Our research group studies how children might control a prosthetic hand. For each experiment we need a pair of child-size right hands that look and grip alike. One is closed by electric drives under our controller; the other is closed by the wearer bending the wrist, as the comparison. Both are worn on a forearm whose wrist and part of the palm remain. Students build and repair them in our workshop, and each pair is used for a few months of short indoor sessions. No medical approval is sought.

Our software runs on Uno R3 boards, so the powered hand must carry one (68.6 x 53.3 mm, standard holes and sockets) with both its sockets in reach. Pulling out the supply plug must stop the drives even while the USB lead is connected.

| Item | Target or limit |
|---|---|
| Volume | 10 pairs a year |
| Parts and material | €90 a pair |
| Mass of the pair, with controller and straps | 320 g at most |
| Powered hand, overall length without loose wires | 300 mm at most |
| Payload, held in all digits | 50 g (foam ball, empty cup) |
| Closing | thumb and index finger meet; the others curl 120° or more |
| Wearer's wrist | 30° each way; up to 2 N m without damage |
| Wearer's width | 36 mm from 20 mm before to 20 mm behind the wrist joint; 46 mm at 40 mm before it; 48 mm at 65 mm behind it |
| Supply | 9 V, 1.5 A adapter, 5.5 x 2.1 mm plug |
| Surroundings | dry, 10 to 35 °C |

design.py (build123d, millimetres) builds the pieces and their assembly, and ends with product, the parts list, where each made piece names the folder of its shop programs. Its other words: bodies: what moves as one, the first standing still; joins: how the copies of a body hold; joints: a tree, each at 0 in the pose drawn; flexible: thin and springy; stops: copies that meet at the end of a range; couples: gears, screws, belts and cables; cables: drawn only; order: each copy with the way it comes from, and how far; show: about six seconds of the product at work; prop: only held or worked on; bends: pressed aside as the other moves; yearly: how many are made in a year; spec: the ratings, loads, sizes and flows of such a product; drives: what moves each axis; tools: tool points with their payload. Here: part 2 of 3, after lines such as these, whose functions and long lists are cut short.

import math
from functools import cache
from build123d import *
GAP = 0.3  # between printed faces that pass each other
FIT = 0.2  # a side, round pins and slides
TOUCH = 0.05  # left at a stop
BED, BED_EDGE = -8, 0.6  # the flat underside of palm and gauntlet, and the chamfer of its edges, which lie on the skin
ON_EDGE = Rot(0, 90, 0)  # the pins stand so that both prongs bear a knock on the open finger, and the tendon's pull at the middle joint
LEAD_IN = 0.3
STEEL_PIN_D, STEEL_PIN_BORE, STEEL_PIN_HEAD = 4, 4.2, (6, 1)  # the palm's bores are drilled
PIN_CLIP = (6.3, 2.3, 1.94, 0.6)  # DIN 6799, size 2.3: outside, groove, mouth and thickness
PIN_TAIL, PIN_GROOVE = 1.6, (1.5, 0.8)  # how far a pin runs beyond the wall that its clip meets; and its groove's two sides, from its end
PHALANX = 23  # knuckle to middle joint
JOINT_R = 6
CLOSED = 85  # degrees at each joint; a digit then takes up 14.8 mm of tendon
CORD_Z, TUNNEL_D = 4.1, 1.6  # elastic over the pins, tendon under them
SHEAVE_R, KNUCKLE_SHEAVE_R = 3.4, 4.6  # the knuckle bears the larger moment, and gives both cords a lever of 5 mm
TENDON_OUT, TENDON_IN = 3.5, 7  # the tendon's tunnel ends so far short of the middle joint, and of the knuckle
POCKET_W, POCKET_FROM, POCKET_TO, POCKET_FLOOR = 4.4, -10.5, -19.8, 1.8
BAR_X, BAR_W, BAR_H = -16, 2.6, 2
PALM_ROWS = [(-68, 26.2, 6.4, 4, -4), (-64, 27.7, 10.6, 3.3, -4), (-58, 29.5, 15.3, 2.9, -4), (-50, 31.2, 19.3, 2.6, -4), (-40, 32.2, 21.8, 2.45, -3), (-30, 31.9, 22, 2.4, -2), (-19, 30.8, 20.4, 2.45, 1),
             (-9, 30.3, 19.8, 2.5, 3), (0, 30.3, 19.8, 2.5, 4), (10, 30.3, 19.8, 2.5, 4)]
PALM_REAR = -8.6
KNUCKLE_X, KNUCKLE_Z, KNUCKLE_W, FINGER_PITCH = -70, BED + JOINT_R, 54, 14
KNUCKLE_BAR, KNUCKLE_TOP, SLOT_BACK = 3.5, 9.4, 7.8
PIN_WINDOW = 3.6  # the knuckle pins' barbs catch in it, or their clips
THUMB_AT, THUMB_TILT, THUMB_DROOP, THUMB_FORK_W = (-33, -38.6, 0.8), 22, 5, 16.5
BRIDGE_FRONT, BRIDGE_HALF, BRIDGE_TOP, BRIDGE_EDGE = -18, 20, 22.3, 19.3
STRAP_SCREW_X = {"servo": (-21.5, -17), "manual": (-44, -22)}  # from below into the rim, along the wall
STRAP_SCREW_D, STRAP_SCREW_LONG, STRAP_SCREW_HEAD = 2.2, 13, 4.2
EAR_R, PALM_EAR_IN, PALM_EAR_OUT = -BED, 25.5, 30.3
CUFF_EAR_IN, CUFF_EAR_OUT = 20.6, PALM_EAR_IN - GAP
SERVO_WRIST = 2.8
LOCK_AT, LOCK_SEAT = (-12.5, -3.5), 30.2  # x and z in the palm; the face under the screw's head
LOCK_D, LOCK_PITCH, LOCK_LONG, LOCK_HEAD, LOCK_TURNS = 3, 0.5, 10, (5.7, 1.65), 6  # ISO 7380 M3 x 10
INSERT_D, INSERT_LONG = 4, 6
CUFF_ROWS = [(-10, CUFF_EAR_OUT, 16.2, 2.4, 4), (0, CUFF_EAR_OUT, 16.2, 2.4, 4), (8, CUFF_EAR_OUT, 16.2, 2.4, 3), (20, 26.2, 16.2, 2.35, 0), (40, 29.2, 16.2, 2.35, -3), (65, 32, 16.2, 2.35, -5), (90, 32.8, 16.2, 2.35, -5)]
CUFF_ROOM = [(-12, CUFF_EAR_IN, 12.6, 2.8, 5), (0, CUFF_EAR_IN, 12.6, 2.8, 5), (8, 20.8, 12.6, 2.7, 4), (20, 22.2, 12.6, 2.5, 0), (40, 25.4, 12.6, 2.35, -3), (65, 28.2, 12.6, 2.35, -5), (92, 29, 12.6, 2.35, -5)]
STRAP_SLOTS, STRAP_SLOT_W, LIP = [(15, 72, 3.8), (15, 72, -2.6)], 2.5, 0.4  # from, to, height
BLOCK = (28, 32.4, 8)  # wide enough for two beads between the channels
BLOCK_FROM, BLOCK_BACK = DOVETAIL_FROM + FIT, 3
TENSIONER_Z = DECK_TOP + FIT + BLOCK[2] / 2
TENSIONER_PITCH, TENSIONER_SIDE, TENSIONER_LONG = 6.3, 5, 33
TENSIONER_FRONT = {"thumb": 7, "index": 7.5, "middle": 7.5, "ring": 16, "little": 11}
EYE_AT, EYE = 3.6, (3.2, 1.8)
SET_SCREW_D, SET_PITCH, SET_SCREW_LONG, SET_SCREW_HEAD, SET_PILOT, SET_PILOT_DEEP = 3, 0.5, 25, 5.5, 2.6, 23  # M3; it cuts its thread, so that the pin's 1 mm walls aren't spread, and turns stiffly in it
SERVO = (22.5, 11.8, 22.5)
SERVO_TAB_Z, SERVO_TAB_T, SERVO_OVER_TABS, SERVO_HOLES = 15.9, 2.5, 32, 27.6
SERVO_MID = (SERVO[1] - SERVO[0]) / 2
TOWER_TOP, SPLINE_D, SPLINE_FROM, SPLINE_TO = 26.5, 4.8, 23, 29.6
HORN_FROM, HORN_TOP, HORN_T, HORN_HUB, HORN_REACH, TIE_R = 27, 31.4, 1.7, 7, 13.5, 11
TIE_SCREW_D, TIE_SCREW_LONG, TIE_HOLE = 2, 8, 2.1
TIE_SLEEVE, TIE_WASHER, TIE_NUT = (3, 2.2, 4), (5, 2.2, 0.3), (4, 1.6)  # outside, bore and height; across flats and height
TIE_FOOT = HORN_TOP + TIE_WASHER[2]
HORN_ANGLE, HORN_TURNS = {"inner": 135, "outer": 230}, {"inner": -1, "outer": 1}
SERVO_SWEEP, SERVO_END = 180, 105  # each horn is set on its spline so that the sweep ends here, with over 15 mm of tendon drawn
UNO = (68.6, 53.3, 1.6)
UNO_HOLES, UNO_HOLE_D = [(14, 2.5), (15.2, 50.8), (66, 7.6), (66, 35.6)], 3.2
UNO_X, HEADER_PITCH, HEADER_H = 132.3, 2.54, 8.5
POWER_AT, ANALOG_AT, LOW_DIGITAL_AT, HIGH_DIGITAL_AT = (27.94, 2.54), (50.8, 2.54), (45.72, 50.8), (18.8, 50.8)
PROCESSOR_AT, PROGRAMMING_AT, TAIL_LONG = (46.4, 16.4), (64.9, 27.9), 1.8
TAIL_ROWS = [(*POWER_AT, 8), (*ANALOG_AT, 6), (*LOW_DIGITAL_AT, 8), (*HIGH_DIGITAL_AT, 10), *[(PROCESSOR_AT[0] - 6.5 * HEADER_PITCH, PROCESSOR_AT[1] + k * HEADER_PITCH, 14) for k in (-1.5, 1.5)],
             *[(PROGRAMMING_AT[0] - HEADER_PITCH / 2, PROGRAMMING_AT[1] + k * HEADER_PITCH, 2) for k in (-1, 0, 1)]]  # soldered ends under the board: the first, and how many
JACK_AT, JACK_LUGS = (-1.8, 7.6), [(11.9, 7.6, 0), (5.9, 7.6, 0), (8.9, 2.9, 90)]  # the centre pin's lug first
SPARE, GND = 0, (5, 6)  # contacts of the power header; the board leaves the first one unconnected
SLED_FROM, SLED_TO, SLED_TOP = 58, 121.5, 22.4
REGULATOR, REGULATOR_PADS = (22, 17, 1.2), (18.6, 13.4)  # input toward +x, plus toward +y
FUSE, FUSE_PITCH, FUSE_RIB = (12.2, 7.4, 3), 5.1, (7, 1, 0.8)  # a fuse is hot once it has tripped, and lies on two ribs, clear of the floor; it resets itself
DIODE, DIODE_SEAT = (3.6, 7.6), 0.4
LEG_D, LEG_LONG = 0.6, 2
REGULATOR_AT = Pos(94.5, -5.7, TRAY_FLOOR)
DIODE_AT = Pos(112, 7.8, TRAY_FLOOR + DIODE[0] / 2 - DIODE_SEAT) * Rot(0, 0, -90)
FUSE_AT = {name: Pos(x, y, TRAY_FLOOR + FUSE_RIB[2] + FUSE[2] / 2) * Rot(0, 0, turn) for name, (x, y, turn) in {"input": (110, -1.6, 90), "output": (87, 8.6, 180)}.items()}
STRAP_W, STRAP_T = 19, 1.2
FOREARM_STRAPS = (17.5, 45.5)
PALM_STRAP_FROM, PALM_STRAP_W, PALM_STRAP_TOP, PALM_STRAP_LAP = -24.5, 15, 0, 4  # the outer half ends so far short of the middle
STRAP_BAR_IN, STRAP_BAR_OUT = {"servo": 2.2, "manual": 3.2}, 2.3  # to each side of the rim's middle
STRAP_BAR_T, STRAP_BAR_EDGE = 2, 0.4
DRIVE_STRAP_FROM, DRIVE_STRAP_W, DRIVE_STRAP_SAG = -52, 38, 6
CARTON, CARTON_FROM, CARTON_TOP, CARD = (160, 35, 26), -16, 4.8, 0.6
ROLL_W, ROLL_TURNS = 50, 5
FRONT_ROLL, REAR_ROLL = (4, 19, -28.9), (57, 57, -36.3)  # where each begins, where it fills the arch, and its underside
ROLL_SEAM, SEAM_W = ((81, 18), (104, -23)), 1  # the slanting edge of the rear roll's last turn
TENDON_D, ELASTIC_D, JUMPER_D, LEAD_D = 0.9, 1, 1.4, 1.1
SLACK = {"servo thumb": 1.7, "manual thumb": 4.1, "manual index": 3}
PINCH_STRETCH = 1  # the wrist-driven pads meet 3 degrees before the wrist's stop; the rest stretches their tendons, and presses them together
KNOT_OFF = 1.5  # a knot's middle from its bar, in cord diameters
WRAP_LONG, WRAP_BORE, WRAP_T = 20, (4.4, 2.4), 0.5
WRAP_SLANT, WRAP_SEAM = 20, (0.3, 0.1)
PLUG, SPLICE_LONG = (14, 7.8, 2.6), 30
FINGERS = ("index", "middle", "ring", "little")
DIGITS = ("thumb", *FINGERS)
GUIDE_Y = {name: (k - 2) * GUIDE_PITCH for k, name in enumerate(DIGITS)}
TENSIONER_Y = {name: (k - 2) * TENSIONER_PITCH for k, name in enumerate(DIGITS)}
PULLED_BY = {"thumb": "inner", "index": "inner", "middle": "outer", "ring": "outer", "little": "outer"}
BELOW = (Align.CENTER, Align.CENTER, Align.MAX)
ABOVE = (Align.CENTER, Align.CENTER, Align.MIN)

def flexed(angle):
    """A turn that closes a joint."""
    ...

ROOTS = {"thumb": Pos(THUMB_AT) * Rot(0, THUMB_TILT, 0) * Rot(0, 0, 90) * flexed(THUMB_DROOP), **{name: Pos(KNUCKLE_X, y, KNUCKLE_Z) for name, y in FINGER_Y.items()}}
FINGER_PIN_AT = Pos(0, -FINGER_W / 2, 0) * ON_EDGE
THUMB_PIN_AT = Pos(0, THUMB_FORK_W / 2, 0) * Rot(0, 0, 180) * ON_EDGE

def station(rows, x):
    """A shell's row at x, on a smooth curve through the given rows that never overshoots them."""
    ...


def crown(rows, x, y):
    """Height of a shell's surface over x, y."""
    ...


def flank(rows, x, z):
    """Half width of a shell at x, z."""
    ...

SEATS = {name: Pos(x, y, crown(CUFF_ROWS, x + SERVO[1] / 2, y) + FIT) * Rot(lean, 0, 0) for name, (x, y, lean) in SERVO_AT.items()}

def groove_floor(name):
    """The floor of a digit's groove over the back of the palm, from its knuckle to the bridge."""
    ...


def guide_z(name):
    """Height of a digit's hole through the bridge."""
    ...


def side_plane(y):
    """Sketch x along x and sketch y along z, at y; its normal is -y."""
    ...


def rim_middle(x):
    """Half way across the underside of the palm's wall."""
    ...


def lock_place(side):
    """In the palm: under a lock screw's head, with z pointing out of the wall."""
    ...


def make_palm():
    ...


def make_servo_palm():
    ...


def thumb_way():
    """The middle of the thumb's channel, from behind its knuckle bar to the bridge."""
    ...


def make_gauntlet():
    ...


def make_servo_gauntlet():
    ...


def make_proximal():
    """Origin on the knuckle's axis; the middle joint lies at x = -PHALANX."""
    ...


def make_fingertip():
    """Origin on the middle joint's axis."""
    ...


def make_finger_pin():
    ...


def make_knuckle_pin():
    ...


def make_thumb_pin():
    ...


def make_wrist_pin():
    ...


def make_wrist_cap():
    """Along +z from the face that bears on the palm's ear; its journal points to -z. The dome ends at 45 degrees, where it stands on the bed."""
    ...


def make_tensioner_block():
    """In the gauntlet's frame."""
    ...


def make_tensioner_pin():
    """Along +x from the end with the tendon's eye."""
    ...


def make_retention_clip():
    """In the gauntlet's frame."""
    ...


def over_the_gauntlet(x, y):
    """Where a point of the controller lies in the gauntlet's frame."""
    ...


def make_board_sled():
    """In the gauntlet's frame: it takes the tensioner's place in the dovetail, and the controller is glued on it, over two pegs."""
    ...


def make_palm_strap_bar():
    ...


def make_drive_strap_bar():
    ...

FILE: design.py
# ---------------------------------------------------------------- bought: servos and screws

def make_servo_case():
    """Motor, gears, potentiometer and driver come inside it, and aren't drawn."""
    length, width, height = SERVO
    with BuildPart() as case:
        with BuildSketch():
            with Locations((SERVO_MID, 0)):
                RectangleRounded(length, width, 0.8)
        extrude(amount=height)
        for z in (4, SERVO_TAB_Z - 1):  # seams of bottom plate and gear cap
            with BuildSketch(Plane.XY.offset(z)):
                with Locations((SERVO_MID, 0)):
                    Rectangle(length + 1, width + 1)
                    RectangleRounded(length - 0.4, width - 0.4, 0.6, mode=Mode.SUBTRACT)
            extrude(amount=0.3, mode=Mode.SUBTRACT)
        with BuildSketch(Plane.XY.offset(SERVO_TAB_Z)):
            with Locations((SERVO_MID, 0)):
                RectangleRounded(SERVO_OVER_TABS, width, 0.8)
                with GridLocations(SERVO_HOLES, 0, 2, 1):
                    Circle(1, mode=Mode.SUBTRACT)
                with GridLocations(SERVO_OVER_TABS - 2, 0, 2, 1):
                    Rectangle(2.4, 1.1, mode=Mode.SUBTRACT)
        extrude(amount=SERVO_TAB_T)
        with BuildSketch(Plane.XY.offset(height)):
            Circle(width / 2 - 0.1)
            with Locations((-4.5, 0)):
                SlotOverall(8.6, 5.6)
        extrude(amount=TOWER_TOP - height)
        chamfer(case.faces().sort_by(Axis.Z)[-1].edges(), 0.4)
        with Locations((0, 0, TOWER_TOP)):
            Hole(SPLINE_D / 2 + 0.05, TOWER_TOP - SPLINE_FROM)
    return case.part


def make_servo_output():
    with BuildPart() as output:
        with Locations((0, 0, SPLINE_FROM)):
            Cylinder(SPLINE_D / 2, SPLINE_TO - SPLINE_FROM, align=ABOVE)  # the 21-tooth spline is drawn plain
        with Locations((0, 0, SPLINE_TO)):
            Hole(1, 5)
    return output.part


def make_servo_horn():
    """In the servo's frame, with the tie screw's arm along +x."""
    end = 2.1
    with BuildPart() as horn:
        with BuildSketch(Plane.XY.offset(HORN_TOP - HORN_T)) as star:
            with PolarLocations(0, 4):
                Polygon((0, -4.2), (HORN_REACH - end, -end), (HORN_REACH - end, end), (0, 4.2), align=None)
            with PolarLocations(HORN_REACH - end, 4):
                Circle(end)
            fillet(star.vertices().sort_by_distance((0, 0, 0))[:4], 2.5)
            for r in (6.2, 8.4):
                with PolarLocations(r, 4):
                    Circle(0.5, mode=Mode.SUBTRACT)
            with PolarLocations(TIE_R, 4):
                Circle(0.75, mode=Mode.SUBTRACT)
            with Locations((TIE_R, 0)):  # drilled out for the tie screw
                Circle(TIE_HOLE / 2, mode=Mode.SUBTRACT)
        extrude(amount=HORN_T)
        with Locations((0, 0, HORN_FROM)):
            Cylinder(HORN_HUB / 2, HORN_TOP - HORN_FROM, align=ABOVE)
            Cylinder(SPLINE_D / 2, SPLINE_TO - HORN_FROM, align=ABOVE, mode=Mode.SUBTRACT)
        with Locations((0, 0, HORN_TOP)):
            CounterBoreHole(1.1, 2.2, 0.8)
    return horn.part


def screw(d, length, head_d, head_h, sunk=False, point=0.0):
    """A cross-recess screw: a pan head stands on z = 0, a countersunk head ends there."""
    r, rim = d / 2, head_d / 2
    head = [(r, r - rim), (rim, 0), (0, 0)] if sunk else [(r, 0), (rim, 0), (rim, 0.5 * head_h), (0.85 * rim, 0.82 * head_h), (0.55 * rim, head_h), (0, head_h)]
    with BuildPart() as part:
        with BuildSketch(Plane.XZ):
            Polygon((0, -length), (0.2 if point else r - 0.25, -length), (r, (point or 0.25) - length), *head, align=None)
        revolve(axis=Axis.Z)
        with BuildSketch(Plane.XY.offset(0 if sunk else head_h)):
            Rectangle(0.5 * head_d, 0.12 * head_d)
            Rectangle(0.12 * head_d, 0.5 * head_d)
        extrude(amount=-0.5 * head_h, mode=Mode.SUBTRACT)
    return part.part


def make_horn_screw():
    return screw(2, 5, 4, 1.6)


def make_tie_screw():
    return screw(TIE_SCREW_D, TIE_SCREW_LONG, 4, 1.6)


def ring(outside, bore, height):
    """A sleeve or washer on z = 0."""
    with BuildPart() as part:
        with BuildSketch():
            Circle(outside / 2)
            Circle(bore / 2, mode=Mode.SUBTRACT)
        extrude(amount=height)
    return part.part


def make_tie_sleeve():
    return ring(*TIE_SLEEVE)


def make_tie_washer():
    return ring(*TIE_WASHER)


def make_tie_nut():
    with BuildPart() as nut:
        with BuildSketch():
            RegularPolygon(TIE_NUT[0] / 2, 6, major_radius=False)
            Circle(TIE_SCREW_D / 2, mode=Mode.SUBTRACT)
        extrude(amount=TIE_NUT[1])
    return nut.part


def make_lock_screw():
    """A button head with a 2 mm socket, on z = 0."""
    r, rim, top = LOCK_D / 2, LOCK_HEAD[0] / 2, LOCK_HEAD[1]
    with BuildPart() as part:
        with BuildSketch(Plane.XZ):
            with BuildLine():
                dome = RadiusArc((rim, 0.25), (1.3, top), -3.7)
                Polyline(dome @ 1, (0, top), (0, -LOCK_LONG), (r - LEAD_IN, -LOCK_LONG), (r, LEAD_IN - LOCK_LONG), (r, 0), (rim, 0), dome @ 0)
            make_face()
        revolve(axis=Axis.Z)
        with BuildSketch(Plane.XY.offset(top)):
            RegularPolygon(1, 6, major_radius=False)
        extrude(amount=-1.1, mode=Mode.SUBTRACT)
    return part.part


def make_lock_insert():
    """From z = 0 down; the knurl is drawn plain"""
    with BuildPart() as insert:
        Cylinder(INSERT_D / 2, INSERT_LONG, align=BELOW)
        Hole(LOCK_D / 2)
    return insert.part


def make_tensioner_screw():
    return screw(SET_SCREW_D, SET_SCREW_LONG, SET_SCREW_HEAD, 1.65, sunk=True)


def make_strap_screw():
    return screw(STRAP_SCREW_D, STRAP_SCREW_LONG, STRAP_SCREW_HEAD, 1.83, point=1.76)


def steel_pin(length):
    """Along +y from the head's outer face, with a groove for its clip."""
    r, head, groove = STEEL_PIN_D / 2, STEEL_PIN_HEAD[0] / 2, PIN_CLIP[1] / 2
    start, end = (length - side for side in PIN_GROOVE)
    with BuildPart() as pin:
        with BuildSketch():
            Polygon((0, 0), (head, 0), (head, STEEL_PIN_HEAD[1]), (r, STEEL_PIN_HEAD[1]), (r, start), (groove, start), (groove, end), (r, end), (r, length - LEAD_IN), (r - LEAD_IN, length), (0, length), align=None)
        revolve(axis=Axis.Y)
    return pin.part


def make_steel_knuckle_pin():
    return steel_pin((KNUCKLE_W - PIN_WINDOW) / 2 + PIN_TAIL)


def make_steel_thumb_pin():
    return steel_pin(THUMB_FORK_W)


def make_pin_clip():
    """About the y axis, drawn plain; its mouth is toward +z."""
    outside, groove, mouth, thick = PIN_CLIP
    with BuildPart() as clip:
        with BuildSketch(Plane.XZ):
            Circle(outside / 2)
            Circle(groove / 2, mode=Mode.SUBTRACT)
            Rectangle(mouth, outside, align=(Align.CENTER, Align.MIN), mode=Mode.SUBTRACT)
        extrude(amount=thick / 2, both=True)
    return clip.part


# ---------------------------------------------------------------- bought: the servos' supply

def make_servo_regulator():
    """A board with a solder hole at each corner, its choke, chip and diode."""
    with BuildPart() as module:
        with BuildSketch():
            Rectangle(*REGULATOR[:2])
            with GridLocations(*REGULATOR_PADS, 2, 2):
                Circle(0.5, mode=Mode.SUBTRACT)
        extrude(amount=REGULATOR[2])
        for x, y, size in ((-3.5, 2.5, (7, 7, 2.8)), (4, -2, (5, 4, 1.6)), (-3.5, -4.5, (4.3, 2.6, 2.1))):
            with Locations((x, y, REGULATOR[2])):
                Box(*size, align=ABOVE)
    return module.part


def make_supply_fuse():
    """Lying flat; its clipped legs leave it at the origin, toward +x."""
    with BuildPart() as fuse:
        with BuildSketch():
            RectangleRounded(*FUSE[:2], 1, align=(Align.MAX, Align.CENTER))
        extrude(amount=FUSE[2] / 2, both=True)
        with GridLocations(0, FUSE_PITCH, 1, 2):
            Box(LEG_LONG, LEG_D, LEG_D, align=(Align.MIN, Align.CENTER, Align.CENTER))
    return fuse.part


def make_supply_diode():
    """DO-15, with clipped legs; the cathode is toward +x."""
    with BuildPart() as diode:
        Cylinder(DIODE[0] / 2, DIODE[1], rotation=(0, 90, 0))
        Cylinder(LEG_D / 2, DIODE[1] + 2 * LEG_LONG, rotation=(0, 90, 0))
    return diode.part


# ---------------------------------------------------------------- bought: the controller, part by part

def make_uno_board():
    length, width, thick = UNO
    with BuildPart() as board:
        with BuildSketch():
            Polygon((0, 0), (66, 0), (66, 2.5), (length, 5.1), (length, 37.8), (66, 40.4), (66, 51.8), (64.5, width), (0, width), align=None)
            with Locations(*UNO_HOLES):
                Circle(UNO_HOLE_D / 2, mode=Mode.SUBTRACT)
        extrude(amount=-thick)
        with BuildSketch(Plane.XY.offset(-thick)):
            with Locations(*[(x + k * HEADER_PITCH, y) for x, y, count in TAIL_ROWS for k in range(count)]):
                Rectangle(0.64, 0.64)
            with Locations(*[Pos(x, y) * Rot(0, 0, turn) for x, y, turn in JACK_LUGS]):
                Rectangle(0.6, 2.4)
        extrude(amount=-TAIL_LONG)
    return board.part


def header(ways):
    """A socket strip along +x from its first contact."""
    with BuildPart() as strip:
        with Locations(((ways - 1) * HEADER_PITCH / 2, 0, 0)):
            Box(ways * HEADER_PITCH, 2.5, HEADER_H, align=ABOVE)
        with Locations(*[(k * HEADER_PITCH, 0, HEADER_H) for k in range(ways)]):
            Box(1.5, 1.5, 5, align=BELOW, mode=Mode.SUBTRACT)
    return strip.part


def make_uno_header_6():
    return header(6)


def make_uno_header_8():
    return header(8)


def make_uno_header_10():
    return header(10)


def make_uno_processor():
    """ATmega328P, DIP-28, in its socket."""
    with BuildPart() as chip:
        Box(35.6, 10, 3.6, align=ABOVE)
        with Locations((0, 0, 3.6)):
            Box(34.8, 6.6, 3.8, align=ABOVE)
            with GridLocations(HEADER_PITCH, 7.2, 14, 2):
                Box(1.2, 0.8, 2.2, align=ABOVE)
        with Locations((17.4, 0, 7.4)):
            Cylinder(1, 1.2, mode=Mode.SUBTRACT)
    return chip.part


def make_uno_usb_socket():
    """USB type B, its mouth toward -x."""
    with BuildPart() as socket:
        Box(16.2, 12, 10.8, align=ABOVE)
        fillet(socket.edges().filter_by(Axis.X).group_by(Axis.Z)[-1], 0.6)
        with BuildSketch(Plane.YZ.offset(-8.1)) as mouth:
            with Locations((0, 5.6)):
                Rectangle(8.45, 7.78)
                chamfer(mouth.vertices().group_by(Axis.Y)[-1], 1.4)
                Rectangle(5.6, 3.2, mode=Mode.SUBTRACT)
        extrude(amount=8.9, mode=Mode.SUBTRACT)
    return socket.part


def make_uno_power_jack():
    """For a 5.5 x 2.1 barrel plug, its mouth toward -x."""
    with BuildPart() as jack:
        with BuildSketch(Plane.YZ):
            Rectangle(8.4, 6.4, align=(Align.CENTER, Align.MIN))
            with Locations((0, 6.4)):
                Circle(4.2)
        extrude(amount=13.6)
        Box(3.4, 9, 11, align=(Align.MIN, Align.CENTER, Align.MIN))
        with BuildSketch(Plane.YZ):
            with Locations((0, 6.4)):
                Circle(3.15)
                Circle(1, mode=Mode.SUBTRACT)
        extrude(amount=9.5, mode=Mode.SUBTRACT)
    return jack.part


def make_uno_capacitor():
    with BuildPart() as can:
        Box(6.6, 6.6, 0.8, align=ABOVE)
        Cylinder(3.15, 5.8, align=ABOVE)
        fillet(can.edges().sort_by(Axis.Z)[-1], 0.5)
    return can.part


def make_uno_crystal():
    with BuildPart() as crystal:
        with BuildSketch():
            SlotOverall(11, 4.5)
        extrude(amount=3.5)
        fillet(crystal.edges().group_by(Axis.Z)[-1], 0.5)
    return crystal.part


def make_uno_reset_button():
    with BuildPart() as button:
        Box(6, 6, 2.6, align=ABOVE)
        Cylinder(1.6, 4, align=ABOVE)
    return button.part


def make_uno_programming_pins():
    with BuildPart() as pins:
        Box(2 * HEADER_PITCH, 3 * HEADER_PITCH, 2.5, align=ABOVE)
        with GridLocations(HEADER_PITCH, HEADER_PITCH, 2, 3):
            Box(0.64, 0.64, HEADER_H, align=ABOVE)
    return pins.part


def make_uno_regulator():
    """SOT-223."""
    with BuildPart() as regulator:
        Box(3.5, 6.5, 1.7, align=ABOVE)
        with Locations((-2.5, 0, 0)):
            Box(2, 3, 0.8, align=ABOVE)
        with Locations(*[(2.5, y, 0) for y in (-2.3, 0, 2.3)]):
            Box(2, 0.7, 0.8, align=ABOVE)
    return regulator.part


def make_uno_usb_chip():
    with BuildPart() as chip:
        Box(5, 5, 1, align=ABOVE)
    return chip.part


def make_uno_chip_part():
    """Lamps, resistor packs, diodes and the fuse."""
    with BuildPart() as part:
        Box(2.6, 1.4, 0.9, align=ABOVE)
    return part.part


# ---------------------------------------------------------------- bought: straps, carton, tape and knots

CARTON_BOTTOM = CARTON_TOP - CARTON[2]


def beneath(way, depths):
    """The line that runs so far under each point of a way across the hand; points are y, z."""
    points = [Vector(0, *p) for p in way]
    normals = [(b - a).normalized().cross(Vector(1, 0, 0)) for a, b in zip(points, points[1:])]
    moved = [p + (a + b) * (t / (1 + a.dot(b))) for p, t, a, b in zip(points, depths, normals[:1] + normals, normals + normals[-1:])]
    return [(p.Y, p.Z) for p in moved]


def band(x, way, side=1):
    """A strap's section at x, from the way of its upper face; side -1 mirrors it."""
    return Face(Wire.make_polygon([(x, side * y, z) for y, z in way + beneath(way, [STRAP_T] * len(way))[::-1]]))


def mirrored(half):
    """A whole way from its half, which runs from the middle outward."""
    return [(-y, z) for y, z in half[::-1]] + half


def sag(k, side, low, bottom):
    """A point of a strap's bend round the carton: k = 0 at its side, 6 at its bottom."""
    edge = CARTON[1] / 2 + 1.5
    return edge + (side - edge) * math.cos(k * math.pi / 12), low + (bottom - low) * math.sin(k * math.pi / 12)


def forearm_section(x):
    """Under the carton, up each wall, in through the slot and down inside, where it hooks on itself."""
    low, top = BED - GAP, STRAP_SLOTS[0][2] - STRAP_SLOT_W / 2 + TOUCH
    heights = (low, top - 6, top - 3.5, top - 1.5, top)
    wall = [(flank(CUFF_ROWS, x, z) + TOUCH, z) for z in heights]
    inside = [(flank(CUFF_ROOM, x, z) - TOUCH, z) for z in heights[::-1]]
    return band(x, mirrored([*(sag(k, wall[0][0], low, CARTON_BOTTOM) for k in range(6, 0, -1)), *wall, *inside, *(sag(k, wall[0][0] - TOUCH, low, CARTON_BOTTOM + TOUCH) for k in range(1, 5))]))


def forearm_strap(x):
    with BuildPart() as strap:
        loft([forearm_section(x + STRAP_W * k / 2) for k in range(3)])
    return strap.part


def make_front_strap():
    return forearm_strap(FOREARM_STRAPS[0])


def make_rear_strap():
    return forearm_strap(FOREARM_STRAPS[1])


def strap_screw_places(name, sides=(-1, 1)):
    """Upright under the palm's rim, on the bars."""
    return [Pos(x, side * rim_middle(x), BED - STRAP_T - STRAP_BAR_T) * Rot(180, 0, 0) for side in sides for x in STRAP_SCREW_X[name]]


def strap_half(name, side, sections):
    """Pierced for its screws; under the bar, the holes let their heads through."""
    with BuildPart() as strap:
        loft(sections)
        with Locations(*strap_screw_places(name, [side])):
            Cylinder(STRAP_SCREW_D / 2 + FIT / 2, 2 * (STRAP_T + STRAP_BAR_T), mode=Mode.SUBTRACT)
            with Locations((0, 0, -FIT)):
                Cylinder(STRAP_SCREW_HEAD / 2 + FIT, 2 * STRAP_T, align=ABOVE, mode=Mode.SUBTRACT)
        if name == "servo":  # the end's corner is cut round the lock screw's head
            r = LOCK_HEAD[0] / 2 + FIT
            with BuildSketch(side_plane(side * LOCK_SEAT)):
                with Locations((LOCK_AT[0] - r, LOCK_AT[1] - r)):
                    RectangleRounded(4 * r, 4 * r, r, align=(Align.MIN, Align.MIN))
            extrude(amount=2 * STRAP_T, both=True, mode=Mode.SUBTRACT)
    return strap.part


def palm_strap(side):
    """The little finger's half goes round the carton, and the thumb's closes over it. Each runs on between rim and bar, and its end turns up the wall."""
    sections, low, layer = [], BED - TOUCH, STRAP_T + TOUCH
    for x in (PALM_STRAP_FROM + PALM_STRAP_W * k / 2 for k in range(3)):
        bar, wall = rim_middle(x) - STRAP_BAR_IN["servo"] - TOUCH, flank(PALM_ROWS, x, BED) + TOUCH
        bend = [sag(k, bar - STRAP_T - layer, low - 2 * STRAP_T, CARTON_BOTTOM - x * math.tan(math.radians(SERVO_WRIST))) for k in range(6, -1, -1)]
        sling = mirrored(bend) if side > 0 else beneath([(PALM_STRAP_LAP, bend[0][1]), *bend], [layer] * (len(bend) + 1))
        inside = sling[-1][0]
        end = [(inside, low - 1), (inside + 1, low), (wall - GAP, low), (wall, low + GAP), (wall, PALM_STRAP_TOP)]
        sections.append(band(x, sling[:-1] + end, side))
    return strap_half("servo", side, sections)


def make_palm_strap():
    return palm_strap(1)


def make_palm_strap_tab():
    return palm_strap(-1)


def drive_strap(side):
    """The little finger's half lies on the wearer's hand, and the thumb's closes under it. Each runs between rim and bar, round the bar, and back to its seam"""
    sections, low, layer, steps = [], BED - TOUCH, STRAP_T + TOUCH, 12
    bottom = low - 2 * STRAP_T - STRAP_BAR_T
    for x in (DRIVE_STRAP_FROM + DRIVE_STRAP_W * k / 4 for k in range(5)):
        inside, outside = rim_middle(x) - STRAP_BAR_IN["manual"], rim_middle(x) + STRAP_BAR_OUT + TOUCH + STRAP_T
        ks = range(-steps if side > 0 else -7, steps + 1)
        belly = [(inside * k / steps, low - DRIVE_STRAP_SAG * (1 - (k / steps) ** 2)) for k in ks]
        if side > 0:
            belly = beneath(belly, [-layer * min((steps - k) / 5, 1) for k in ks])
        seam = beneath(belly, [STRAP_T + layer] * len(belly))[-3:-6:-1]
        loop = [(outside - 1, low), (outside, low - 1), (outside, bottom + 1), (outside - 1, bottom), (inside - 1, bottom)]
        sections.append(band(x, belly + loop + seam, side))
    return strap_half("manual", side, sections)


def make_drive_strap():
    return drive_strap(1)


def make_drive_strap_tab():
    return drive_strap(-1)


def strap_roll(start, fills, bottom, seam=None):
    """Spare hook-and-loop, rolled up and pushed into the gauntlet, whose arch it takes."""
    half, top, n, spring = station(CUFF_ROOM, fills)
    middle, pitch = (top + bottom) / 2, 0.7 / ROLL_TURNS

    def spiral(less):
        points = []
        for k in range(20 * ROLL_TURNS + 1):
            c, s = math.cos((k - 3) * math.pi / 10), math.sin((k - 3) * math.pi / 10)
            r = (abs(c) ** n + s ** n) ** (-1 / n) if s > 0 else 1
            y, z = (half - TOUCH) * r * c, spring + r * s * (top - TOUCH - spring if s > 0 else spring - bottom)
            size = 1 - less - pitch * (k // 20 + max(k % 20 - 16, 0) / 4)
            points.append((y * size, middle + (z - middle) * size))
        return points

    with BuildPart() as roll:
        with BuildSketch(Plane.YZ.offset(start)):
            with BuildLine():
                outside, inside = Spline(*spiral(0)), Spline(*spiral(0.85 * pitch))
                Line(outside @ 0, inside @ 0)
                Line(outside @ 1, inside @ 1)
            make_face()
        extrude(amount=ROLL_W)
        if seam:
            plan = [[a + (b - a) * k / 8 for a, b in zip(*seam)] for k in range(9)]
            with BuildLine() as edge:
                Spline(*[(x, y, crown(CUFF_ROOM, fills, y)) for x, y in plan])
            with BuildSketch(Plane(edge.line @ 0, z_dir=edge.line % 0)):
                Circle(SEAM_W / 2)
            sweep(path=edge.line, mode=Mode.SUBTRACT)
    return roll.part


def make_front_roll():
    return strap_roll(*FRONT_ROLL)


def make_rear_roll():
    return strap_roll(*REAR_ROLL, ROLL_SEAM)


def make_carton():
    length, width, height = CARTON
    with BuildPart() as carton:
        Box(length, width, height, align=(Align.MIN, Align.CENTER, Align.MAX))
        offset(amount=-CARD, openings=carton.faces().sort_by(Axis.X)[-1])
        with BuildSketch(Plane.XZ):
            Polygon((length - 1, -height), (length + CARD, -height), (length + 3 + CARD, -1), (length - 6, -1), (length - 6, -1 - CARD), (length + 2.9, -1 - CARD), (length, CARD - height), (length - 1, CARD - height), align=None)
        extrude(amount=width / 2 - CARD - GAP, both=True)
    return carton.part


def wrap(length, bore):
    with BuildPart() as tape:
        with BuildSketch(Plane.YZ):
            RectangleRounded(bore[0] + 2 * WRAP_T, bore[1] + 2 * WRAP_T, 0.5 + 2 * WRAP_T)
            RectangleRounded(*bore, 0.5, mode=Mode.SUBTRACT)
        extrude(amount=length / 2, both=True)
        with BuildPart(mode=Mode.SUBTRACT):  # the edges of its slanting turns
            with Locations(*[Pos(length * k / 4, 0, 0) * Rot(0, 0, WRAP_SLANT) for k in (-1, 0, 1)]):
                Box(WRAP_SEAM[0], length, length)
            with BuildSketch(Plane.YZ):
                RectangleRounded(bore[0] + 2 * (WRAP_T - WRAP_SEAM[1]), bore[1] + 2 * (WRAP_T - WRAP_SEAM[1]), 0.5 + 2 * WRAP_T - WRAP_SEAM[1])
            extrude(amount=length / 2, both=True, mode=Mode.SUBTRACT)
    return tape.part


def make_tape_wrap():
    return wrap(WRAP_LONG, WRAP_BORE)


def make_splice_wrap():
    return wrap(SPLICE_LONG, PLUG[1:])


def make_servo_plug():
    """Three ways at 2.54 mm; the jumpers' pins stick in its +x end"""
    with BuildPart() as plug:
        with BuildSketch(Plane.YZ):
            RectangleRounded(*PLUG[1:], 0.5)
            with GridLocations(HEADER_PITCH, 0, 3, 1):
                Rectangle(1.6, 1.6, mode=Mode.SUBTRACT)
        extrude(amount=PLUG[0] / 2, both=True)
    return plug.part


def knot(d, bar=None, post=None):
    """Two hitches round a cord that runs along x, and the cut tail. The cord goes round what stands behind them: a tie bar of that length and height, or a post of that diameter."""
    with BuildPart() as hitches:
        with Locations(Pos(-0.45 * d, 0, 0) * Rot(0, 75, 0), Pos(0.55 * d, 0, 0) * Rot(20, 100, 0)):
            Torus(0.8 * d, 0.55 * d)
        with Locations(Pos(-0.5 * d, 0, 0.8 * d) * Rot(40, -35, 0)):
            Cylinder(0.45 * d, 2.4 * d, align=ABOVE)
        if bar:
            with BuildSketch(Plane.XZ):
                with Locations((KNOT_OFF * d + bar[0] / 2, 0)):
                    RectangleRounded(bar[0] + 2 * d, bar[1] + 2 * d, d)
                    Rectangle(*bar, mode=Mode.SUBTRACT)
            extrude(amount=0.45 * d, both=True)
        if post:
            with Locations((KNOT_OFF * d + post / 2, 0, -KNOT_OFF * d)):
                Cylinder(post / 2 + d, 2 * d, align=ABOVE)
                Cylinder(post / 2, 2 * KNOT_OFF * d, align=ABOVE, mode=Mode.SUBTRACT)
    return hitches.part


def make_fingertip_knot():
    return knot(ELASTIC_D, (BAR_H, BAR_W))


def make_bridge_knot():
    return knot(ELASTIC_D)


def make_tendon_knot():
    return knot(TENDON_D, (EYE_AT - EYE[0] / 2, TENSIONER_SIDE))


def make_horn_knot():
    return knot(TENDON_D, post=TIE_SLEEVE[0])



class Hand:
    """The frames of one hand's links. bends: how far each digit's two joints are closed."""

    def __init__(self, name, first, place, wrist, bends):
        self.name, self.first, self.wrist, self.bends = name, first, wrist, bends
        self.gauntlet = place
        self.palm = place * flexed(wrist)
        self.root = {d: self.palm * ROOTS[d] for d in DIGITS}
        self.proximal = {d: self.root[d] * flexed(bends[d][0]) for d in DIGITS}
        self.tip = {d: self.proximal[d] * Pos(-PHALANX, 0, 0) * flexed(bends[d][1]) for d in DIGITS}


POWERED = Hand("servo", 0, Pos(0, -0.3, 23.55) * Rot(0, 0, -0.7) * Rot(-3.5, 0, 0), SERVO_WRIST, {"thumb": (5.5, 9), **{d: (0, 0) for d in FINGERS}})
MANUAL = Hand("manual", 1, Pos(119.5, -153.6, 26.5) * Rot(0, 0, 4) * Rot(0, -7, 0) * Rot(-16, 0, 0), -7,
              {"thumb": (35, 6), "index": (12, 9), "middle": (8, 8), "ring": (5, 6), "little": (1, 5)})
HANDS = (POWERED, MANUAL)
PIN_CLIPS = [*(MANUAL.palm * Pos(KNUCKLE_X, side * (PIN_WINDOW / 2 - PIN_TAIL + sum(PIN_GROOVE) / 2), KNUCKLE_Z) for side in (-1, 1)),
             MANUAL.root["thumb"] * Pos(0, sum(PIN_GROOVE) / 2 - THUMB_FORK_W / 2, 0)]
SERVOS = {name: POWERED.gauntlet * seat for name, seat in SEATS.items()}
HORNS = {name: place * Rot(0, 0, HORN_ANGLE[name]) for name, place in SERVOS.items()}
BOARD = POWERED.gauntlet * Pos(UNO_X, UNO[1] / 2, SLED_TOP + UNO[2]) * Rot(0, 0, 180)
CHIP_PARTS = [(27.9, 34.3, 0), (27.9, 36.6, 0), (27.9, 42, 0), (58.7, 36.6, 0), (58.5, 32.5, 90), (57.5, 28.5, 0), (41.5, 24, 0), (36.5, 24.5, 0), (4.5, 27.5, 90), (12, 28.5, 90), (12, 24.5, 90),
              (14, 36, 90), (14, 40, 90), (18, 40.5, 0), (22, 40.5, 0), (27.5, 30, 0), (24.5, 19.5, 90), (19, 20.5, 0), (14.5, 16, 90), (22, 3, 0), (10.8, 46.5, 90)]


def between(a, b):
    """A frame midway between two points, with x toward the second and y level."""
    along = (Vector(b) - Vector(a)).normalized()
    return Location(Plane((Vector(a) + Vector(b)) / 2, along, along.cross(Vector(0, 0, 1).cross(along))))


WRAPS = {"leads": between((98, -27, 34), (84, -39, 34)), "inner": between((155, -29, 87), (146.5, -53, 87)), "outer": between((168, -30, 51), (179, -44, 43))}
SPLICES = {"inner": between((75, -88, 5), (99, -75, 23)), "outer": between((95, -121, 4), (122, -111.5, 6))}


def along(place, x=0.0, y=0.0, z=0.0):
    """A direction of a frame, in the product's axes."""
    return (place * Pos(x, y, z)).position - place.position


def point(place, x=0.0, y=0.0, z=0.0):
    """A point of a frame, in the product's axes."""
    return (place * Pos(x, y, z)).position


def cable(d, finish, stops):
    """stops: (body, point) or (body, point, direction); where none is given, the cable heads from the point before to the next."""
    points, through = [Vector(stop[1]) for stop in stops], []
    for k, stop in enumerate(stops):
        legs = [(points[j + 1] - points[j]).normalized() for j in (k - 1, k) if 0 <= j < len(points) - 1]
        heading = Vector(stop[2]) if len(stop) > 2 else sum(legs, Vector())
        through.append([stop[0], [round(v, 2) for v in points[k]], [round(v, 3) for v in heading.normalized()]])
    return {"d": d, "finish": finish, "through": through}


def over_the_palm(hand, name, aside):
    """A cord's stops from its knuckle to the bridge, aside of the middle of its groove."""
    body = f"{hand.name} palm"
    if name == "thumb":
        return [(body, point(hand.palm, *(p + Vector(0, 0, aside)))) for p in thumb_way()[1:-1]]
    floor = groove_floor(name)
    return [(body, point(hand.palm, *(p + Vector(0, aside, 0.9)))) for p in floor[:-1]]


def tie_point(hand, name, turn=0):
    """The body on which a tendon ends, and the place; turn: how far its horn has pulled."""
    if hand is POWERED:
        return f"{PULLED_BY[name]} horn", HORNS[PULLED_BY[name]] * Rot(0, 0, turn * HORN_TURNS[PULLED_BY[name]]) * Pos(TIE_R, 0, TIE_FOOT + TENDON_D)
    return f"{name} tensioner", hand.gauntlet * Pos(TENSIONER_FRONT[name], TENSIONER_Y[name], TENSIONER_Z)

def take_up(knuckle, end):
    """The tendon that a digit takes up with its joints so far closed: round the knuckle's sheave, and straight across the middle joint."""
    mouth, bar = Vector(TENDON_OUT, 0, -CORD_Z), (BAR_X, 0, BAR_H - JOINT_R + TENDON_D / 2)
    return math.radians(knuckle) * (KNUCKLE_SHEAVE_R + TENDON_D / 2) + (Vector(bar) - mouth).length - (point(flexed(end), *bar) - mouth).length


def drawn(hand, name, stroke):
    """The tendon that a turn of its horn, or of the wearer's wrist, draws through the bridge."""
    def span(turn):
        palm = hand.palm if hand is POWERED else hand.palm * flexed(turn)
        return (tie_point(hand, name, turn)[1].position - point(palm, PALM_REAR, GUIDE_Y[name], guide_z(name))).length

    return span(stroke) - span(0)


def grip(hand, name, stroke):
    """How far both joints of a digit are closed at the end of that stroke."""
    stretch = PINCH_STRETCH if hand is MANUAL and name in ("thumb", "index") else 0
    taken = take_up(*hand.bends[name]) + drawn(hand, name, stroke) - SLACK.get(f"{hand.name} {name}", 0) - stretch
    return max(angle for angle in (k / 4 for k in range(4 * CLOSED + 1)) if take_up(angle, angle) <= taken)


def tendon(hand, name):
    """From the bar under the fingertip, under both pins, up behind the knuckle, over the palm and through the bridge."""
    tip, link, root, palm = hand.tip[name], hand.proximal[name], hand.root[name], hand.palm
    on_tip, on_link, on_palm = f"{hand.name} {name} fingertip", f"{hand.name} {name} proximal", f"{hand.name} palm"
    y, z = GUIDE_Y[name] - 0.55, guide_z(name)
    body, tie = tie_point(hand, name)
    pull, lever = (tie.position - point(palm, PALM_REAR, y, z)).normalized(), KNUCKLE_SHEAVE_R + TENDON_D / 2 + TOUCH
    return cable(TENDON_D, "#f2703c nylon", [
        (on_tip, point(tip, BAR_X, 0, BAR_H - JOINT_R + TENDON_D / 2)),
        (on_link, point(link, TENDON_OUT - PHALANX, 0, -CORD_Z), along(link, 1)),
        (on_link, point(link, -TENDON_IN, 0, -CORD_Z), along(link, 1)),
        (on_link, point(link, 0, 0, -lever), along(link, 1)),
        (on_palm, point(root, lever + GAP, 0, 0), along(root, 0.25, 0, 1)),
        (on_palm, point(root, SLOT_BACK - 0.9, 0, JOINT_R + 1), along(root, z=1)),
        *over_the_palm(hand, name, -0.55),
        (on_palm, point(palm, BRIDGE_FRONT, y, z), along(palm, 1)),
        (on_palm, point(palm, PALM_REAR, y, z), along(palm, 1)),
        (on_palm, point(palm, PALM_REAR + 1, y, z) + pull * 3, pull),
        (body, tie.position - pull * (TIE_SLEEVE[0] / 2 + TENDON_D / 2), pull)])


def elastic(hand, name):
    """From the bar on the fingertip, over both pins and the palm, through the bridge and back over it to its knot."""
    tip, link, root, palm = hand.tip[name], hand.proximal[name], hand.root[name], hand.palm
    on_tip, on_link, on_palm = f"{hand.name} {name} fingertip", f"{hand.name} {name} proximal", f"{hand.name} palm"
    y, z = GUIDE_Y[name] + 0.55, guide_z(name)
    top = BRIDGE_TOP - (BRIDGE_TOP - BRIDGE_EDGE) * abs(y / BRIDGE_HALF) ** 2.6 + 0.7
    return cable(ELASTIC_D, "black rubber", [
        (on_tip, point(tip, BAR_X + 1, 0, JOINT_R + 0.7), along(tip, 1, 0, -0.3)),
        (on_tip, point(tip, POCKET_FROM - 0.5, 0, CORD_Z - 0.4), along(tip, 1)),
        (on_tip, point(tip, -JOINT_R - 2.4, 0, CORD_Z - 0.4), along(tip, 1)),
        (on_link, point(link, -PHALANX, 0, CORD_Z), along(link, 1)),
        (on_link, point(link, 0, 0, KNUCKLE_SHEAVE_R + TUNNEL_D / 2), along(link, 1, 0, 0.06)),
        (on_palm, point(root, KNUCKLE_BAR + 1.5, 0, JOINT_R + 1.2), along(root, 0.5, 0, 1)),
        *over_the_palm(hand, name, 0.55),
        (on_palm, point(palm, BRIDGE_FRONT, y, z), along(palm, 1)),
        (on_palm, point(palm, PALM_REAR - 0.5, y, z), along(palm, 1)),
        (on_palm, point(palm, PALM_REAR + 1.2, y, (z + top) / 2), along(palm, z=1)),
        (on_palm, point(palm, PALM_REAR - 0.5, y, top), along(palm, -1)),
        (on_palm, point(palm, BRIDGE_FRONT + 0.5, y, top), along(palm, -1)),
        (on_palm, bridge_knot(hand, name).position, along(palm, -1, 0, -0.8))])


def horn_knot(servo):
    """One for all the tendons of a horn, at the foot of its sleeve, with the hitches toward the wrist."""
    return HORNS[servo] * Pos(TIE_R, 0, TIE_FOOT + KNOT_OFF * TENDON_D + TOUCH) * Rot(0, 0, -HORN_ANGLE[servo]) * Pos(-KNOT_OFF * TENDON_D - TIE_SLEEVE[0] / 2, 0, 0)


def bridge_knot(hand, name):
    return hand.palm * Pos(BRIDGE_FRONT - 2, GUIDE_Y[name], guide_z(name) + 2.3)


def header_pin(first, k):
    """Stops in a header's contact, k along from its first: at its floor, and at its mouth."""
    return [("gauntlets", point(BOARD, first[0] + k * HEADER_PITCH, first[1], z), along(BOARD, z=1)) for z in (HEADER_H - 5, HEADER_H)]


def supply_wires():
    """Soldered, under the board: jack's centre pin, diode, input fuse, regulator, output fuse, the header's spare contact; and from the regulator's minus to GND"""
    tails = SLED_TOP - TAIL_LONG / 2
    jack, spare, ground = (Vector(*over_the_gauntlet(*at), tails) for at in (JACK_LUGS[0][:2], *[(POWER_AT[0] + k * HEADER_PITCH, POWER_AT[1]) for k in (SPARE, GND[0])]))
    anode, cathode = (point(DIODE_AT, way * (DIODE[1] / 2 + LEG_LONG)) for way in (-1, 1))
    legs = {name: [point(place, LEG_LONG, way * FUSE_PITCH / 2) for way in (-1, 1)] for name, place in FUSE_AT.items()}
    plus_in, plus_out, minus = (point(REGULATOR_AT, a * REGULATOR_PADS[0] / 2, b * REGULATOR_PADS[1] / 2, REGULATOR[2]) for a, b in ((1, 1), (-1, 1), (1, -1)))
    bare, red, black = (LEG_D, "tin"), (JUMPER_D, "#b8322a plastic"), (JUMPER_D, "#1b1b20 plastic")
    lifted = Vector(anode.X, anode.Y, tails - 0.4)
    ways = [(red, [jack, (117.4, 19, tails), (113.6, 17.4, tails), lifted]), (bare, [lifted, anode]),
            (bare, [cathode, legs["input"][0]]), (bare, [legs["input"][1], plus_in]), (bare, [plus_out, legs["output"][1]]),
            (red, [legs["output"][0], (86.5, 11, tails - 0.5), (91, 10.8, tails - 0.2), (100.5, 10.8, tails - 0.2), (104.5, 12.8, tails), (105.8, 18, tails), spare]),
            (black, [minus, (104.2, -9.5, tails - 1.5), (105, -2, tails - 0.3), (107.5, 8, tails - 0.3), (108.4, 15.5, tails), (105.4, 20.4, tails - 1.5), (97, 21.4, tails - 0.6), ground])]
    return [cable(*wire, loose(point(POWERED.gauntlet, *p) for p in way)) for wire, way in ways]


def through_wrap(name, y, z=0.0):
    return [("gauntlets", point(WRAPS[name], x, y, z), along(WRAPS[name], 1)) for x in (-WRAP_LONG / 2, WRAP_LONG / 2)]


def loose(points):
    return [("gauntlets", p) for p in points]


def jumper(colour, pin, rise, wrap_y, fall, servo, way):
    """From a header, through the tape round its bundle, to one way of a servo's plug."""
    splice = SPLICES[servo]
    plug = [("gauntlets", point(splice, x, way * HEADER_PITCH), along(splice, -1)) for x in (SPLICE_LONG / 2, 0)]
    return cable(JUMPER_D, f"{colour} plastic", [*pin, *loose(rise), *(through_wrap(servo, wrap_y) if wrap_y is not None else []), *loose(fall), *plug])


def lead(servo, colour, way, under, hanging):
    """One core of a servo's lead: from the case, under the controller, through the tape, to the plug."""
    case, splice, shift = SERVOS[servo], SPLICES[servo], Vector(0.7, 0.7, 0.5) * way
    start = ("gauntlets", point(case, SERVO[1] / 2, way * LEAD_D, 4.5), along(case, 1))
    plug = [("gauntlets", point(splice, x, way * y), along(splice, 1)) for x, y in ((-SPLICE_LONG / 2, LEAD_D), (-PLUG[0] / 2, HEADER_PITCH), (0, HEADER_PITCH))]
    tape = through_wrap("leads", way * LEAD_D, 0.6 if servo == "inner" else -0.6)
    return cable(LEAD_D, f"{colour} plastic", [start, *loose(Vector(p) + shift for p in under), *tape, *loose(Vector(p) + shift for p in hanging), *plug])


if __name__ == "__main__":
    proximal, fingertip, cap = make_proximal(), make_fingertip(), make_wrist_cap()
    finger_pin, knuckle_pin, thumb_pin, wrist_pin = make_finger_pin(), make_knuckle_pin(), make_thumb_pin(), make_wrist_pin()
    steel_knuckle_pin, pin_clip = make_steel_knuckle_pin(), make_pin_clip()
    tensioner_pin, tensioner_screw, strap_screw = make_tensioner_pin(), make_tensioner_screw(), make_strap_screw()
    case, output, horn, horn_screw, tie_screw = make_servo_case(), make_servo_output(), make_servo_horn(), make_horn_screw(), make_tie_screw()
    tie_sleeve, tie_washer, tie_nut, lock_screw, lock_insert = make_tie_sleeve(), make_tie_washer(), make_tie_nut(), make_lock_screw(), make_lock_insert()
    palm_strap_bar, drive_strap_bar, supply_fuse = make_palm_strap_bar(), make_drive_strap_bar(), make_supply_fuse()
    header_8, capacitor, programming_pins, chip_part = make_uno_header_8(), make_uno_capacitor(), make_uno_programming_pins(), make_uno_chip_part()
    tape_wrap, splice_wrap, plug = make_tape_wrap(), make_splice_wrap(), make_servo_plug()
    tip_knot, rear_knot, tendon_knot, servo_knot = make_fingertip_knot(), make_bridge_knot(), make_tendon_knot(), make_horn_knot()
    SIDES = (Rot(0, 0, 180), Rot(0, 0, 0))  # thumb side, then little-finger side
    BARS = [Pos(0, 0, BED - STRAP_T - STRAP_BAR_T / 2) * Rot(turn, 0, 0) for turn in (180, 0)]
    assembly = Compound(children=[
        POWERED.gauntlet * make_servo_gauntlet(),  # Servo gauntlet-1
        MANUAL.gauntlet * make_gauntlet(),  # Gauntlet-1
        POWERED.palm * make_servo_palm(),  # Servo palm-1
        MANUAL.palm * make_palm(),  # Palm-1
        *[POWERED.proximal[d] * proximal for d in DIGITS],  # Proximal
        *[MANUAL.proximal[d] * proximal for d in DIGITS],  # Purple proximal
        *[hand.tip[d] * fingertip for hand in HANDS for d in DIGITS],  # Fingertip
        *[hand.tip[d] * FINGER_PIN_AT * finger_pin for hand in HANDS for d in DIGITS],  # Finger pin
        *[POWERED.palm * Pos(KNUCKLE_X, 0, KNUCKLE_Z) * side * Pos(0, KNUCKLE_W / 2, 0) * Rot(0, 0, 180) * ON_EDGE * knuckle_pin for side in SIDES],  # Knuckle pin
        *[MANUAL.palm * Pos(KNUCKLE_X, 0, KNUCKLE_Z) * side * Pos(0, KNUCKLE_W / 2, 0) * Rot(0, 0, 180) * steel_knuckle_pin for side in SIDES],  # Steel knuckle pin
        POWERED.root["thumb"] * THUMB_PIN_AT * thumb_pin,  # Thumb pin-1
        MANUAL.root["thumb"] * THUMB_PIN_AT * make_steel_thumb_pin(),  # Steel thumb pin-1
        *[place * pin_clip for place in PIN_CLIPS],  # Pin clip
        *[hand.gauntlet * side * Pos(0, CUFF_EAR_IN, 0) * ON_EDGE * wrist_pin for hand in HANDS for side in SIDES],  # Wrist pin
        *[POWERED.gauntlet * side * Pos(0, PALM_EAR_OUT + FIT, 0) * ON_EDGE * Rot(-90, 0, 0) * cap for side in SIDES],  # Wrist cap
        *[MANUAL.gauntlet * side * Pos(0, PALM_EAR_OUT + FIT, 0) * ON_EDGE * Rot(-90, 0, 0) * cap for side in SIDES],  # Purple wrist cap
        *[POWERED.palm * lock_place(side) * lock_insert for side in (-1, 1)],  # Lock insert
        *[POWERED.palm * lock_place(side) * lock_screw for side in (-1, 1)],  # Lock screw
        MANUAL.gauntlet * make_tensioner_block(),  # Tensioner block-1
        *[MANUAL.gauntlet * Pos(TENSIONER_FRONT[d], TENSIONER_Y[d], TENSIONER_Z) * tensioner_pin for d in DIGITS],  # Tensioner pin
        *[MANUAL.gauntlet * Pos(BLOCK_FROM + BLOCK[0] + FIT, TENSIONER_Y[d], TENSIONER_Z) * Rot(0, 90, 0) * tensioner_screw for d in DIGITS],  # Tensioner screw
        MANUAL.gauntlet * make_retention_clip(),  # Retention clip-1
        *[place * case for place in SERVOS.values()],  # Servo case
        *[place * output for place in HORNS.values()],  # Servo output
        *[place * horn for place in HORNS.values()],  # Servo horn
        *[place * Pos(0, 0, HORN_TOP - 0.8) * horn_screw for place in HORNS.values()],  # Horn screw
        *[place * Pos(TIE_R, 0, HORN_TOP) * tie_washer for place in HORNS.values()],  # Tie washer
        *[place * Pos(TIE_R, 0, TIE_FOOT) * tie_sleeve for place in HORNS.values()],  # Tie sleeve
        *[place * Pos(TIE_R, 0, TIE_FOOT + TIE_SLEEVE[2]) * tie_screw for place in HORNS.values()],  # Tie screw
        *[place * Pos(TIE_R, 0, HORN_TOP - HORN_T - TIE_NUT[1]) * tie_nut for place in HORNS.values()],  # Tie nut
        POWERED.gauntlet * make_board_sled(),  # Board sled-1
        POWERED.gauntlet * REGULATOR_AT * make_servo_regulator(),  # Servo regulator-1
        POWERED.gauntlet * DIODE_AT * make_supply_diode(),  # Supply diode-1
        *[POWERED.gauntlet * place * supply_fuse for place in FUSE_AT.values()],  # Supply fuse
        BOARD * make_uno_board(),  # Uno board-1
        BOARD * Pos(ANALOG_AT) * make_uno_header_6(),  # Uno header 6-1
        *[BOARD * Pos(at) * header_8 for at in (POWER_AT, LOW_DIGITAL_AT)],  # Uno header 8
        BOARD * Pos(HIGH_DIGITAL_AT) * make_uno_header_10(),  # Uno header 10-1
        BOARD * Pos(PROCESSOR_AT) * make_uno_processor(),  # Uno processor-1
        BOARD * Pos(1.8, 38.1) * make_uno_usb_socket(),  # Uno USB socket-1
        BOARD * Pos(JACK_AT) * make_uno_power_jack(),  # Uno power jack-1
        *[BOARD * Pos(x, 9.1) * capacitor for x in (18.3, 25.4)],  # Uno capacitor
        BOARD * Pos(18.9, 26.2) * make_uno_crystal(),  # Uno crystal-1
        BOARD * Pos(6.3, 49.5) * make_uno_reset_button(),  # Uno reset button-1
        *[BOARD * place * programming_pins for place in (Pos(PROGRAMMING_AT), Pos(18.3, 46.2) * Rot(0, 0, 90))],  # Uno programming pins
        BOARD * Pos(7.6, 17.5) * make_uno_regulator(),  # Uno regulator-1
        BOARD * Pos(19.9, 34.5) * make_uno_usb_chip(),  # Uno USB chip-1
        *[BOARD * Pos(x, y) * Rot(0, 0, turn) * chip_part for x, y, turn in CHIP_PARTS],  # Uno chip part
        POWERED.gauntlet * make_front_strap(),  # Front strap-1
        POWERED.gauntlet * make_rear_strap(),  # Rear strap-1
        POWERED.palm * make_palm_strap(),  # Palm strap-1
        POWERED.palm * make_palm_strap_tab(),  # Palm strap tab-1
        *[POWERED.palm * place * palm_strap_bar for place in BARS],  # Palm strap bar
        MANUAL.palm * make_drive_strap(),  # Drive strap-1
        MANUAL.palm * make_drive_strap_tab(),  # Drive strap tab-1
        *[MANUAL.palm * place * drive_strap_bar for place in BARS],  # Drive strap bar
        *[hand.palm * place * strap_screw for hand in HANDS for place in strap_screw_places(hand.name)],  # Strap screw
        POWERED.gauntlet * Pos(CARTON_FROM, 0.8, CARTON_TOP) * Rot(0, 0, -1.5) * make_carton(),  # Carton-1
        MANUAL.gauntlet * make_front_roll(),  # Front roll-1
        MANUAL.gauntlet * make_rear_roll(),  # Rear roll-1
        *[place * tape_wrap for place in WRAPS.values()],  # Tape wrap
        *[place * splice_wrap for place in SPLICES.values()],  # Splice wrap
        *[place * plug for place in SPLICES.values()],  # Servo plug
        *[hand.tip[d] * Pos(BAR_X, 0, JOINT_R + KNOT_OFF * ELASTIC_D) * Rot(0, 90, 0) * tip_knot for hand in HANDS for d in DIGITS],  # Fingertip knot
        *[bridge_knot(hand, d) * rear_knot for hand in HANDS for d in DIGITS],  # Bridge knot
        *[tie_point(MANUAL, d)[1] * Pos(-KNOT_OFF * TENDON_D, 0, 0) * tendon_knot for d in DIGITS],  # Tendon knot
        *[horn_knot(servo) * servo_knot for servo in SERVOS],  # Horn knot
    ])

CREAM, PURPLE = "#ebe6c8 plastic", "#5a3fb0 plastic"
SG90, UNO_R3 = "SG90 micro servo, 4.8 V, 0.18 N m stall, nylon gears, with potentiometer and driver", "Arduino Uno R3 controller, 5 V, with USB socket and 5.5 x 2.1 DC power socket"
UNO_PARTS = {"board": (1, "#12687a plastic", 11), "header 6": (1, "black plastic", 0.4), "header 8": (2, "black plastic", 0.6), "header 10": (1, "black plastic", 0.7), "processor": (1, "#2b2d33 plastic", 3.4),
             "USB socket": (1, "stainless steel", 3), "power jack": (1, "black plastic", 1.6), "capacitor": (2, "aluminium", 0.3), "crystal": (1, "stainless steel", 0.5), "reset button": (1, "#d8d5cb plastic", 0.2),
             "programming pins": (2, "black plastic", 0.4), "regulator": (1, "black plastic", 0.2), "USB chip": (1, "black plastic", 0.1), "chip part": (len(CHIP_PARTS), "#d8d5cb plastic", 0.02)}  # count, finish, grams
TIE_PARTS, SUPPLY_COPIES = ("washer", "sleeve", "screw", "nut"), ["Servo regulator-1", "Supply diode-1", "Supply fuse-1", "Supply fuse-2"]
UNO_COPIES = [f"Uno {name}-{k + 1}" for name, (count, _, _) in UNO_PARTS.items() for k in range(count)]


def printed(folder, finish=CREAM, material="PLA"):
    return {"folder": folder, "material": material, "finish": finish}


def hook_and_loop(name, grams):
    return {"bought": f"hook-and-loop {name}", "material": "fabric", "finish": "black fabric", "grams": grams}


def thread(male, d, pitch, z0, z1):
    return [{"male": male, "d": d, "pitch": pitch, "from": [0, 0, z0], "to": [0, 0, z1]}]


def copies(name, count, first=0):
    return [f"{name}-{first + k + 1}" for k in range(count)]


def listed(vector):
    return [round(v, 4) for v in vector]


def hinge(name, on, moves, place, axis, span, **more):
    return {"name": name, "type": "hinge", "on": on, "moves": moves, "at": listed(place.position), "axis": listed(along(place, *axis)), "range": span, **more}


def put(names, place, way, travel):
    return {"put": names, "from": listed(along(place, *way)), "travel": travel}


bodies, joints, stops, couples, joins, order = {"gauntlets": []}, [], [], [], [], []
for k, servo in enumerate(SERVOS, 1):
    bodies[f"{servo} horn"] = [f"Servo output-{k}", f"Servo horn-{k}", f"Horn screw-{k}", *(f"Tie {part}-{k}" for part in TIE_PARTS), f"Horn knot-{k}"]
    joints.append(hinge(f"{servo} servo", "gauntlets", f"{servo} horn", SERVOS[servo] * Pos(0, 0, TOWER_TOP), (0, 0, HORN_TURNS[servo]), [SERVO_END - SERVO_SWEEP, SERVO_END], lifted=True))
    joins += [[f"Servo case-{k}", "Servo gauntlet-1", "glue"],  # epoxy in its pocket, 0.6 MPa at stall
              [f"Horn knot-{k}", f"Tie sleeve-{k}", "tie"],
              [f"Servo horn-{k}", f"Servo output-{k}", "press"],  # pushed on the spline, whose teeth carry the torque, and held by its screw
              [f"Splice wrap-{k}", f"Servo plug-{k}", "glue"]]  # the tape's own adhesive

LOCKS = {"thumb side lock": -1, "little finger side lock": 1}
UNLOCKED = dict.fromkeys(LOCKS, 360 * LOCK_TURNS)
for k, (lock, side) in enumerate(LOCKS.items(), 1):  # each screw is tightened with its head on its insert
    pair = [f"Lock screw-{k}", f"Lock insert-{k}"]
    bodies[f"{lock} screw"] = pair[:1]
    joints.append({**hinge(lock, "servo palm", f"{lock} screw", POWERED.palm * lock_place(side), (0, 0, 1), [0, 360 * (LOCK_LONG / LOCK_PITCH + 1)], holds_by=pair), "type": "screw", "pitch": LOCK_PITCH, "comes_out": True})
    stops.append({"joint": lock, "at": 0, "between": pair})
    joins.append([f"Lock insert-{k}", "Servo palm-1", "press"])  # set with heat
